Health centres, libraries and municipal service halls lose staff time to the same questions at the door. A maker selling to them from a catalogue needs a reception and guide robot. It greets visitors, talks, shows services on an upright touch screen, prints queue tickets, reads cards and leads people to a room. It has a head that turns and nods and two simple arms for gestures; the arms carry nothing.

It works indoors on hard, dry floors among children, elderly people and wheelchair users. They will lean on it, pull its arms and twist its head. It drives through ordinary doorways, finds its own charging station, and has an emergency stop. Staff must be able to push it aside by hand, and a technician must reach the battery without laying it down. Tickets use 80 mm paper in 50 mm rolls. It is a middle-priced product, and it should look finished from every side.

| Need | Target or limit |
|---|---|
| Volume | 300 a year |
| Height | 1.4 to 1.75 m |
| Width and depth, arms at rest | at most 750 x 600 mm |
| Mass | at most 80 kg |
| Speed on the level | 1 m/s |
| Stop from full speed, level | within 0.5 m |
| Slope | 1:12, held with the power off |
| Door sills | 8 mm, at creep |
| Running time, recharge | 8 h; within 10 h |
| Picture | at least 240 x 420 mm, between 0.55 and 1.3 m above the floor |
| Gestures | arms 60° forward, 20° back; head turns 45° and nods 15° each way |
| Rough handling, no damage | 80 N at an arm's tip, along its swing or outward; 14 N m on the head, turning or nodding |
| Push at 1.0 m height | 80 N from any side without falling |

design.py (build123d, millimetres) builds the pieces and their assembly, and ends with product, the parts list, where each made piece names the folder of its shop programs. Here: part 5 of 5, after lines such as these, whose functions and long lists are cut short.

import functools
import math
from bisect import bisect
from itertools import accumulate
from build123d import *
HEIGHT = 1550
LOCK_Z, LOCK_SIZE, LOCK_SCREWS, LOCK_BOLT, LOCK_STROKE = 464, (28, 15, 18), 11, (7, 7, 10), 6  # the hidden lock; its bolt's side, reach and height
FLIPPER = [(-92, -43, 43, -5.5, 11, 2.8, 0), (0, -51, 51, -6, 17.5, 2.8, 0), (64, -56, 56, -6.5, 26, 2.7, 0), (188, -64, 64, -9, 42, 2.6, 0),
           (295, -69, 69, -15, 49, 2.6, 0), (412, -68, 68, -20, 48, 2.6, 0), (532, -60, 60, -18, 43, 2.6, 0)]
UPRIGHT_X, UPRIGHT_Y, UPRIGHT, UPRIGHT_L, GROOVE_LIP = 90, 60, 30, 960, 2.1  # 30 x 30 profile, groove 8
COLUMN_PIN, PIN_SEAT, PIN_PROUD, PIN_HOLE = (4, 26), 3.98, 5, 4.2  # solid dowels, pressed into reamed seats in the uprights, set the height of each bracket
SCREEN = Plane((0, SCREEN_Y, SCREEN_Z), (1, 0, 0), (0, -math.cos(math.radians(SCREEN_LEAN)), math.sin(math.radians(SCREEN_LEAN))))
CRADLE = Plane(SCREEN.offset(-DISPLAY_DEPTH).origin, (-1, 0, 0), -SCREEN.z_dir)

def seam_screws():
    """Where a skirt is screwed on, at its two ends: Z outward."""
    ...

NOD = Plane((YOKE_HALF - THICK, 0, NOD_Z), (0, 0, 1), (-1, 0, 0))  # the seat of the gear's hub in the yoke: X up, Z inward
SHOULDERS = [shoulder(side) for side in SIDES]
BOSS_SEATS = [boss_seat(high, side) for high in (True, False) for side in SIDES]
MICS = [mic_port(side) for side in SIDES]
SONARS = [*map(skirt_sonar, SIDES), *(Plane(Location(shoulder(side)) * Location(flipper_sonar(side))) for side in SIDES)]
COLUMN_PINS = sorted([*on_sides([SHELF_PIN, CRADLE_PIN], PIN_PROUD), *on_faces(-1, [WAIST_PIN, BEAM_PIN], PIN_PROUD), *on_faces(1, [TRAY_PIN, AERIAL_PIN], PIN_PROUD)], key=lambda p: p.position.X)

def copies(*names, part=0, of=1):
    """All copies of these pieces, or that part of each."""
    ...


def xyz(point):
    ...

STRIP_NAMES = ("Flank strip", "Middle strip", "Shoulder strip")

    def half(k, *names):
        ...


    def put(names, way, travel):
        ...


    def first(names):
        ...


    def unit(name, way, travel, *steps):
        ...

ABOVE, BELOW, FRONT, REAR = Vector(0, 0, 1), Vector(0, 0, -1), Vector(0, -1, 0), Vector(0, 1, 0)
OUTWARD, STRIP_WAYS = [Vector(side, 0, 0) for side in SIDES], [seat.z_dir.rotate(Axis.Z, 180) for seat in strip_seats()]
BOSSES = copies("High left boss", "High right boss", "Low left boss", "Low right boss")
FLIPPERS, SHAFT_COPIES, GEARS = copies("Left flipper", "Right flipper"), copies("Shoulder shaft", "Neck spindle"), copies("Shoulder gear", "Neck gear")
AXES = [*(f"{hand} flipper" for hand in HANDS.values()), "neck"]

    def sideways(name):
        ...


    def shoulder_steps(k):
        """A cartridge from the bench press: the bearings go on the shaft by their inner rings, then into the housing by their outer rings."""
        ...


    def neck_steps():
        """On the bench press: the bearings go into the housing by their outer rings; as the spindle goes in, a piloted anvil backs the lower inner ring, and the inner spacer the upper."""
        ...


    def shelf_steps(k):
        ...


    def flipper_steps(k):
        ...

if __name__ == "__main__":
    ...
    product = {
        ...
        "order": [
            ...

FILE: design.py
            put("Anti-roll bar", ABOVE, 10), put("Anti-roll bar screw", ABOVE, 24), put("Skirt standoff", ABOVE, 10), put("Skirt foot screw", BELOW, 20),
            put("Battery tray", ABOVE, 10), put("Battery tray screw", ABOVE, 14), put("Battery pad", ABOVE, 30), put("Battery strap", ABOVE, 20),
            put("Battery", REAR, 350), put("Strap screw", ABOVE, 16), put("Battery stop", ABOVE, 30), put("Battery stop screw", ABOVE, 14),
            *unit("scanner", ABOVE, 10, first("Scanner bracket"), put("Scanner nut", BELOW, 4), put(half(0, "Depth camera"), FRONT, 10), put(half(0, "Depth camera screw"), REAR, 10),
                  put("Laser scanner", ABOVE, 10), put("Scanner screw", ABOVE, 14)), put("Bracket screw", ABOVE, 14),
            *unit("contacts", ABOVE, 10, first("Contact block"), put("Dock sensor", REAR, 20), put("Charge contact", REAR, 28), put("Contact nut", FRONT, 12),
                  put("Ring terminal", FRONT, 10), put("Contact washer", FRONT, 10), put("Contact screw", FRONT, 14)),
            put("Contact block screw", ABOVE, 64),
            put("Post", ABOVE, 10), put(half(0, "Post screw"), BELOW, 24), {"put": copies("Cable tie"), "in_place": "tied"},
            *unit("column", ABOVE, 20, first("Deck"), put("Grommet", ABOVE, 12), put("Upright", ABOVE, 10), put(half(0, "Upright screw"), BELOW, 24), put("Hammer nut", ABOVE, UPRIGHT_L),
                  *(put([pin], at.z_axis.direction, COLUMN_PIN[1]) for pin, at in zip(copies("Column pin"), COLUMN_PINS)),
                  *sideways("Gusset"), *sideways("Gusset screw"), put("Gusset foot screw", ABOVE, 14),
                  put("Seam standoff", BELOW, 12), put("Seam block", BELOW, 10), put("Seam block screw", BELOW, 29)), put(half(1, "Post screw"), ABOVE, 24),
            put(copies("Wheel driver", "Navigation computer"), ABOVE, 10), put("Deck unit screw", ABOVE, 12),
            put(copies("Board standoff")[:-4], ABOVE, 10), put("Power board", ABOVE, 10), put(copies("Board screw")[:-4], ABOVE, 10),
            *unit("printer", FRONT, 60, first("Printer shelf"), put(copies("Door lock", "Door bolt"), REAR, 10), put("Door lock screw", REAR, 8), put("Door pad", FRONT, 10),
                  put("Printer", BELOW, 120), put("Printer screw", ABOVE, 12)),
            *sideways("Shelf screw"), put("Hinge bracket", ABOVE, 10), put("Hinge bracket screw", ABOVE, 12),
            {"group": "door", "steps": [first("Door"), put("Door insert", REAR, 12), put("Door carrier", REAR, 10), put("Door screw", REAR, 12), put("Card reader", REAR, 40), put("Reader screw", REAR, 16)]},
            {**put(["@door"], FRONT, 100), "aside": {"Door bolt-1": [LOCK_STROKE, 0, 0]}}, *sideways("Hinge screw"),
            *(step for k, beam in enumerate(("Shoulder beam", "Waist beam")) for step in
              unit(beam.lower(), FRONT, 10, first(beam), *(put([nut], -joint.z_dir, 4) for nut, joint in zip(half(k, "Beam nut"), SHOULDERS)))),
            put("Beam screw", FRONT, 14), *shoulder_steps(0), *shoulder_steps(1),
            *unit("neck drive", ABOVE, 90, first("Neck plate"), put("Sensor plate nut", REAR, 4), *neck_steps()), put(half(1, "Upright screw"), ABOVE, 24),
            *unit("sensors", FRONT, 50, first("Sensor plate"), put("Speaker nut", FRONT, 4), put("Face camera", ABOVE, 10), put("Face camera screw", BELOW, 10), put(half(1, "Depth camera"), FRONT, 10),
                  put(half(1, "Depth camera screw"), REAR, 10), put("Speaker", REAR, 10), put("Speaker screw", REAR, 8)), put("Sensor plate screw", FRONT, 10),
            *unit("display", FRONT, 60, first(copies("Display", "Display glass")), put("Screen rim", SCREEN.z_dir, 10), put("Display cradle", CRADLE.z_dir, 10),
                  put("Display screw", CRADLE.z_dir, 14)), *sideways("Cradle screw"),
            *unit("front shell", FRONT, 280, first("Front shell"), put(copies("Chest window", "Face window"), FRONT, 30), *(put([mic], -at.z_dir, 12) for mic, at in zip(copies("Microphone"), MICS)),
                  *(step for k, seat in enumerate(BOSS_SEATS) for step in unit(f"boss {k + 1}", -seat.z_dir, 30, first([BOSSES[k]]), put([f"Boss insert-{k + 1}"], -seat.z_dir, 12))),
                  *(step for k, strip in enumerate(copies(*STRIP_NAMES)) for step in
                    unit(f"strip {k + 1}", REAR, 40, first([strip]), *(put([f"Strip insert-{n + 1}"], STRIP_WAYS[n], 8) for n in (2 * k, 2 * k + 1))))),
            put(half(0, "Front shell screw"), CRADLE.z_dir, 12), put(half(1, "Front shell screw"), REAR, 280),
            *unit("board tray", REAR, 10, first("Board tray"), put("Board tray nut", FRONT, 4)), put("Aerial bar", REAR, 10),
            put(copies("Board tray screw", "Hatch standoff", "Back standoff"), REAR, 14), put("Aerial", REAR, 10),
            put("Interface computer", REAR, 10), put("Computer screw", REAR, 16), put(copies("Board standoff")[-4:], REAR, 10), put("Joint board", REAR, 10),
            put(copies("Board screw")[-4:], REAR, 10), put("Release battery", REAR, 10),
            *unit("rear shell", REAR, 280, first("Rear shell"), put(copies("Stop button", "Stop button head"), REAR, 52), put("Stop button nut", FRONT, 50),
                  put(copies("Brake release", "Brake release button"), REAR, 40), put("Brake release nut", FRONT, 36)), put("Rear shell screw", REAR, 16),
            *(put([screw], way, 12) for screw, way in zip(copies("Strip screw"), STRIP_WAYS)),
            *unit("hatch", REAR, 44, first("Hatch"), put(copies("Fan frame", "Fan rotor"), FRONT, 10), put("Fan screw", REAR, 40), put("Fan nut", FRONT, 12),
                  put(copies("Main switch", "Main switch button"), REAR, 40), put("Main switch nut", FRONT, 36), put("Charge socket", FRONT, 14), put("Charge socket nut", REAR, 12)),
            put("Hatch screw", REAR, 20), *flipper_steps(0), *flipper_steps(1),
            put("Neck collar", ABOVE, 10), put("Yoke", ABOVE, 44), put("Yoke screw", ABOVE, 20),
            # The slip clutch is built dry and run in on the bench; its nut is set with a torque wrench on the gear, and held by threadlocker.
            {"group": "nod clutch", "steps": [first("Nod gear hub"), *(put(names, NOD.z_dir, 32) for names in (
                half(0, "Nod clutch lining"), "Nod gear", half(1, "Nod clutch lining"), "Nod clutch plate", "Nod clutch spring", "Nod clutch nut"))]},
            {"put": ["@nod clutch"], "path": [xyz(NOD.z_dir * 5), xyz(ABOVE * 70)]}, put("Nod gear screw", OUTWARD[1], 14),
            *unit("carrier", ABOVE, 50, first("Head carrier"), put("Carrier nut", REAR, 4), *(put([bush], -way, 8) for bush, way in zip(copies("Idler bush"), OUTWARD)),
                  put(copies("Nod servo", "Nod servo horn"), OUTWARD[1], 20), put("Servo screw", OUTWARD[1], 12), put("Servo nut", OUTWARD[0], 8),
                  put("Carrier grommet", FRONT, 8), put("Face standoff", FRONT, 10), put("Face board", FRONT, 10),
                  put("Face board screw", FRONT, 10), put("Head camera", FRONT, 10), put("Head camera screw", REAR, 10)),
            put(copies("Idler screw")[:1], OUTWARD[0], 20), put(copies("Idler screw")[1:], OUTWARD[1], 20), put("Idler nut", OUTWARD[1], 10),
            *unit("head front", FRONT, 130, first("Head front"), put("Head insert", REAR, 12)), put("Carrier screw", REAR, 14), put("Head back", REAR, 130), put("Head screw", REAR, 90),
            # The skirts go on last and come off with the robot standing. With contact block and battery stop unscrewed and the straps eased, the battery slides straight out to the rear.
            *unit("front skirt", FRONT, 280, first("Front skirt"), put("Low window", REAR, 20), put("Window port", REAR, 6), put("Bumper cap", FRONT, 40), put("Bumper", FRONT, 40),
                  *(put([sonar], -at.z_dir, 14) for sonar, at in zip(half(0, "Sonar"), SONARS)), *shelf_steps(0), put("LED bar", ABOVE, 64)),
            *unit("rear skirt", REAR, 280, first("Rear skirt"), *shelf_steps(1)),
            *(put([screw], way, 20) for screw, way in zip(copies("Skirt screw"), (seat.z_dir * end for end in (1, -1) for seat in seam_screws())))],
        "show": [{"move": {"roll": 400}, "seconds": 1.5}, {"move": {"neck": 35, "right flipper": 55}, "seconds": 1.2}, {"move": {"head": 12}, "seconds": 0.5},
                 {"move": {"head": -8, "neck": -35, "right flipper": 0, "left flipper": 55}, "seconds": 1.4}, {"move": {"head": 0, "neck": 0, "left flipper": 0, "roll": 800}, "seconds": 1.4}],
        "spec": {"grams": 73500, "size": [None, 505, HEIGHT], "volts": 25.2, "watts": 105, "run_hours": 8,
                 # A visitor's 80 N on a flipper, along its swing or outward, and two hands on the head
                 "loads": [*({"joint": axis, "newton_metres": 44} for axis in AXES[:2]), *({"joint": axis, "newton_metres": 14} for axis in ("neck", "head")),
                           *({"on": flipper, "newtons": 80, "way": xyz(joint.z_dir), "at": xyz(joint.from_local_coords((FLIPPER[-1][0], 0, FLIPPER[-1][4])))} for flipper, joint in zip(FLIPPERS, SHOULDERS))]},
    }
